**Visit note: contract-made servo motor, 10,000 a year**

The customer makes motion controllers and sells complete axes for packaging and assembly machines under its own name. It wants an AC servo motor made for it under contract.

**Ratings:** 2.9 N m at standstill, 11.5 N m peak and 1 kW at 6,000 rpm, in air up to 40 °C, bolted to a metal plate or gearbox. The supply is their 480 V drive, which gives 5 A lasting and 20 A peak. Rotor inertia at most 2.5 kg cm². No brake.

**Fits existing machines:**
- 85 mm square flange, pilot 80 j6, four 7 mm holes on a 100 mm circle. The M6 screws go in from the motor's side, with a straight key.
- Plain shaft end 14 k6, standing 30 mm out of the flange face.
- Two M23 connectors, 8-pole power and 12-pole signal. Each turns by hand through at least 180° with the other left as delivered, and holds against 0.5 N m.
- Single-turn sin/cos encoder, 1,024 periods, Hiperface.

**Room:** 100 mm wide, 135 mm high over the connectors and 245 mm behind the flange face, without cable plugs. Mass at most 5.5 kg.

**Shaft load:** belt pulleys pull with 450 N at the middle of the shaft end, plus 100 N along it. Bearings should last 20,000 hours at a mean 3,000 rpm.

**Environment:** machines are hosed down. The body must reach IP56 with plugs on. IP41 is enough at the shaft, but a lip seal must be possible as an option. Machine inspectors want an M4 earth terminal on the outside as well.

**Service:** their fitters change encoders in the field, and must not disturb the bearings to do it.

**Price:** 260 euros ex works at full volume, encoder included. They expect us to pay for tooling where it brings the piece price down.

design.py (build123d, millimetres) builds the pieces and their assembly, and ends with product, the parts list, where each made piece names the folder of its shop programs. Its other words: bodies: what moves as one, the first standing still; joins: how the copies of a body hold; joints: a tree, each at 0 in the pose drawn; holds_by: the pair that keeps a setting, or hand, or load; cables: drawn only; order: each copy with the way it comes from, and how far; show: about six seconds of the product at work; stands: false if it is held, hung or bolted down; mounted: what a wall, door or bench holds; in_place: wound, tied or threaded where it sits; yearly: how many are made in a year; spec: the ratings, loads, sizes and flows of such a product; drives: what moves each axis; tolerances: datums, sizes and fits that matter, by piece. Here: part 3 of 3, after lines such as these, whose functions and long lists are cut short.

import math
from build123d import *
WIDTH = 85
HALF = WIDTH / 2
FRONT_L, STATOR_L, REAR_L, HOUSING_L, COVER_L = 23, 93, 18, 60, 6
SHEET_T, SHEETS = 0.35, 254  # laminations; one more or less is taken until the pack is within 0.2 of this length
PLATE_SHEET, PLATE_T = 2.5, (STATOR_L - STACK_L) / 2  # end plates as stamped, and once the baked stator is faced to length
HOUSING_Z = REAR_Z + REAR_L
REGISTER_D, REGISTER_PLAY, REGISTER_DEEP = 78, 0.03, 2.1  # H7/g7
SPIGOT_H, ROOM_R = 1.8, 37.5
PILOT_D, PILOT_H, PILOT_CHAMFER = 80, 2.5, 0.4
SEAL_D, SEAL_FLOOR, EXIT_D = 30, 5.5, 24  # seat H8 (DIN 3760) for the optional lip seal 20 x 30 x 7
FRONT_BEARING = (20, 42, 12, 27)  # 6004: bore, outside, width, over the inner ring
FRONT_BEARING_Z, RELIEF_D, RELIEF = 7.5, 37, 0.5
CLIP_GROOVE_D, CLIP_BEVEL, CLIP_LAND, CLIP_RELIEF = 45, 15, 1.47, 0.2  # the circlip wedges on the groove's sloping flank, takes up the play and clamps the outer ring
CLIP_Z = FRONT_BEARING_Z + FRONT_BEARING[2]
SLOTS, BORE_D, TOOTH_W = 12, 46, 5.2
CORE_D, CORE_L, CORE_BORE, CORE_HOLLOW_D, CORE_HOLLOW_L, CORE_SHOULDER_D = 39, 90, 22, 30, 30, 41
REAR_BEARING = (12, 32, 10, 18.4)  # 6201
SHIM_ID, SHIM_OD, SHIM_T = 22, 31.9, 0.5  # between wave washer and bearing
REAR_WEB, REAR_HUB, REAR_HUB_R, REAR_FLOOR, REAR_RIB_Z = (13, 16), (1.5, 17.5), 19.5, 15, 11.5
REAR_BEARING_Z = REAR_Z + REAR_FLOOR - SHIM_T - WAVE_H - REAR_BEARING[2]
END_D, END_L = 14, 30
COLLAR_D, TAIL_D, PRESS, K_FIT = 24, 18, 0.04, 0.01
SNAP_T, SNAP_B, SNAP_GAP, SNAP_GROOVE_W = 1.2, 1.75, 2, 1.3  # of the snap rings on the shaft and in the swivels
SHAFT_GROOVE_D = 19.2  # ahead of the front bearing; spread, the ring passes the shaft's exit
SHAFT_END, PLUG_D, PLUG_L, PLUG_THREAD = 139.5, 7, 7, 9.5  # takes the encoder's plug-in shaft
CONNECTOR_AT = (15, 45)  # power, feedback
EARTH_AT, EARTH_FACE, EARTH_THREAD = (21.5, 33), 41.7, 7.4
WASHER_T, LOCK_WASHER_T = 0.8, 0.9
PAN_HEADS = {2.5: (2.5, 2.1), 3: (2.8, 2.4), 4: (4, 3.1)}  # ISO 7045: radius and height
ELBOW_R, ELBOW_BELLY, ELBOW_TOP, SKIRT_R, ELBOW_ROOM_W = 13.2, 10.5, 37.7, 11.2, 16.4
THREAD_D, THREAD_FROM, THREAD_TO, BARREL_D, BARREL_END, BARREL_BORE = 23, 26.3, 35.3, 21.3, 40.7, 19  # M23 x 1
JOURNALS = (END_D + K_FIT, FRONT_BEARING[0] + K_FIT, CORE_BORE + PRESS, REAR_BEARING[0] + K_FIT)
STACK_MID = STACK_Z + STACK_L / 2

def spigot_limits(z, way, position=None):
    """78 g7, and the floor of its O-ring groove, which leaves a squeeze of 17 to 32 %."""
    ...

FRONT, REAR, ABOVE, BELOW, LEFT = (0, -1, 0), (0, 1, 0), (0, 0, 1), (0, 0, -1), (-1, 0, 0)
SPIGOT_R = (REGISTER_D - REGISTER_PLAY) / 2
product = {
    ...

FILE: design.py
    # Registers H7/g7, positions and the core's size put the band 0.13 off its place at worst, in a gap of 0.5
    "tolerances": {
        "Front shield": {"general": "ISO 2768-mK", "datums": [[0, HALF - 1.2, FRONT_L], [0, SPIGOT_R, FRONT_L + SPIGOT_H / 2]], "features": [
            *spigot_limits(FRONT_L, 1),
            {"at": [0, 0, CLIP_Z - 2], "d": FRONT_BEARING[1], "size": "H6", "position": 0.02, "ra": 0.8}, {"at": [0, RELIEF_D / 2 + 1.5, FRONT_BEARING_Z], "place": 0.03},
            {"at": [0, FRONT_BEARING[1] / 2 + 0.7, CLIP_Z - CLIP_RELIEF], "place": 0.03},  # one tool cuts both flanks of the circlip's groove
            {"at": [0, PILOT_D / 2, -1], "size": [-0.007, 0.012], "position": 0.04},  # 80 j6
            {"at": [0, 0, SEAL_FLOOR / 2], "d": SEAL_D, "size": "H8", "position": 0.05}, {"at": [0, HALF - 1, 0], "place": 0.05}]},
        "Stack end plate": {"general": "ISO 2768-mK", "datums": [[0, HALF - 1.5, PLATE_T]], "features": [
            {"at": [0, 0, PLATE_T / 2], "d": REGISTER_D, "size": "H7", "position": 0.03}]},  # from the stator's bore; the two faces lie STATOR_L +-0.05 apart
        "Stator lamination": {"general": "ISO 2768-fH", "features": [{"at": [0, 0, SHEET_T / 2], "d": BORE_D, "size": [0, 0.08]}]},
        "Rear shield": {"general": "ISO 2768-mK", "datums": [[0, HALF - 1, 0], [0, SPIGOT_R, -SPIGOT_H / 2]], "features": [
            *spigot_limits(0, -1), *spigot_limits(REAR_L, 1, 0.05), {"at": [0, HALF - 1, REAR_L], "place": 0.03},
            {"at": [0, 0, REAR_FLOOR - 5], "d": REAR_BEARING[1], "size": "H6", "position": 0.025, "ra": 0.8}, {"at": [0, SHIM_ID / 2 + 2, REAR_FLOOR], "place": 0.05}]},
        "Connector housing": {"general": "ISO 2768-mK", "features": [{"at": [0, 0, z], "d": REGISTER_D, "size": "H7"} for z in (1, HOUSING_L - 1)]},
        "Rear cover": {"general": "ISO 2768-mK", "datums": [[0, HALF - 1.2, 0], [0, SPIGOT_R, -SPIGOT_H / 2]], "features": spigot_limits(0, -1)},
        "Shaft": {"general": "ISO 2768-mK", "datums": [[0, COLLAR_D / 2 - 1, CLIP_Z], [0, JOURNALS[1] / 2, FRONT_BEARING_Z + 5]], "features": [
            {"at": [0, JOURNALS[0] / 2, -END_L / 2], "size": [-0.009, 0.002], "ra": 0.8}, {"at": [0, JOURNALS[1] / 2, FRONT_BEARING_Z + 5], "size": [-0.008, 0.001], "ra": 0.4},  # 14 k6, 20 k5
            {"at": [0, JOURNALS[2] / 2, STACK_MID], "size": "h5", "ra": 0.8}, {"at": [0, JOURNALS[3] / 2, REAR_BEARING_Z + 5], "size": "h5", "ra": 0.4},  # core seat; 12 k5 within 0.001
            {"at": [0, SHAFT_GROOVE_D / 2 + 0.2, FRONT_BEARING_Z - SNAP_GROOVE_W], "place": 0.05}, {"at": [0, TAIL_D / 2 - 1.5, REAR_BEARING_Z], "place": 0.1},
            {"at": [0, 0, SHAFT_END - PLUG_L / 2], "d": PLUG_D, "size": "H7", "position": 0.02}, {"at": [0, PLUG_D / 2 + 1, SHAFT_END], "place": 0.1}]},
        "Rotor core": {"general": "ISO 2768-mK", "datums": [[0, CORE_BORE / 2 + 2, CORE_HOLLOW_L - CORE_L / 2], [0, CORE_BORE / 2, 0]], "features": [
            {"at": [0, 0, 0], "d": CORE_BORE, "size": "H6", "ra": 0.8}, {"at": [0, CORE_D / 2, 0], "size": "h8", "position": 0.04}]},
    },
    "stands": False,
    "mounted": ["Front shield-1"],
    "spec": {
        "grams": 4400, "size": [HALF + EARTH_FACE + WASHER_T + LOCK_WASHER_T + PAN_HEADS[4][1], END_L + HOUSING_Z + CONNECTOR_AT[1] + BARREL_END, WIDTH + ELBOW_TOP],
        "volts": 480, "watts": 1000, "rpm": 6000,
        "ip": 56,  # of the body, with both plugs on; the shaft's exit is IP41 without the optional lip seal
        "mates": [["Front shield-1", "PCD 100"]],
        "loads": [{"on": "Shaft-1", "newtons": 450, "way": list(BELOW), "at": [0, -END_L / 2, HALF]}, {"on": "Shaft-1", "newtons": 100, "way": list(REAR), "at": [0, -END_L, HALF]},
                  {"joint": "shaft", "newton_metres": 11.5}],
    },
}
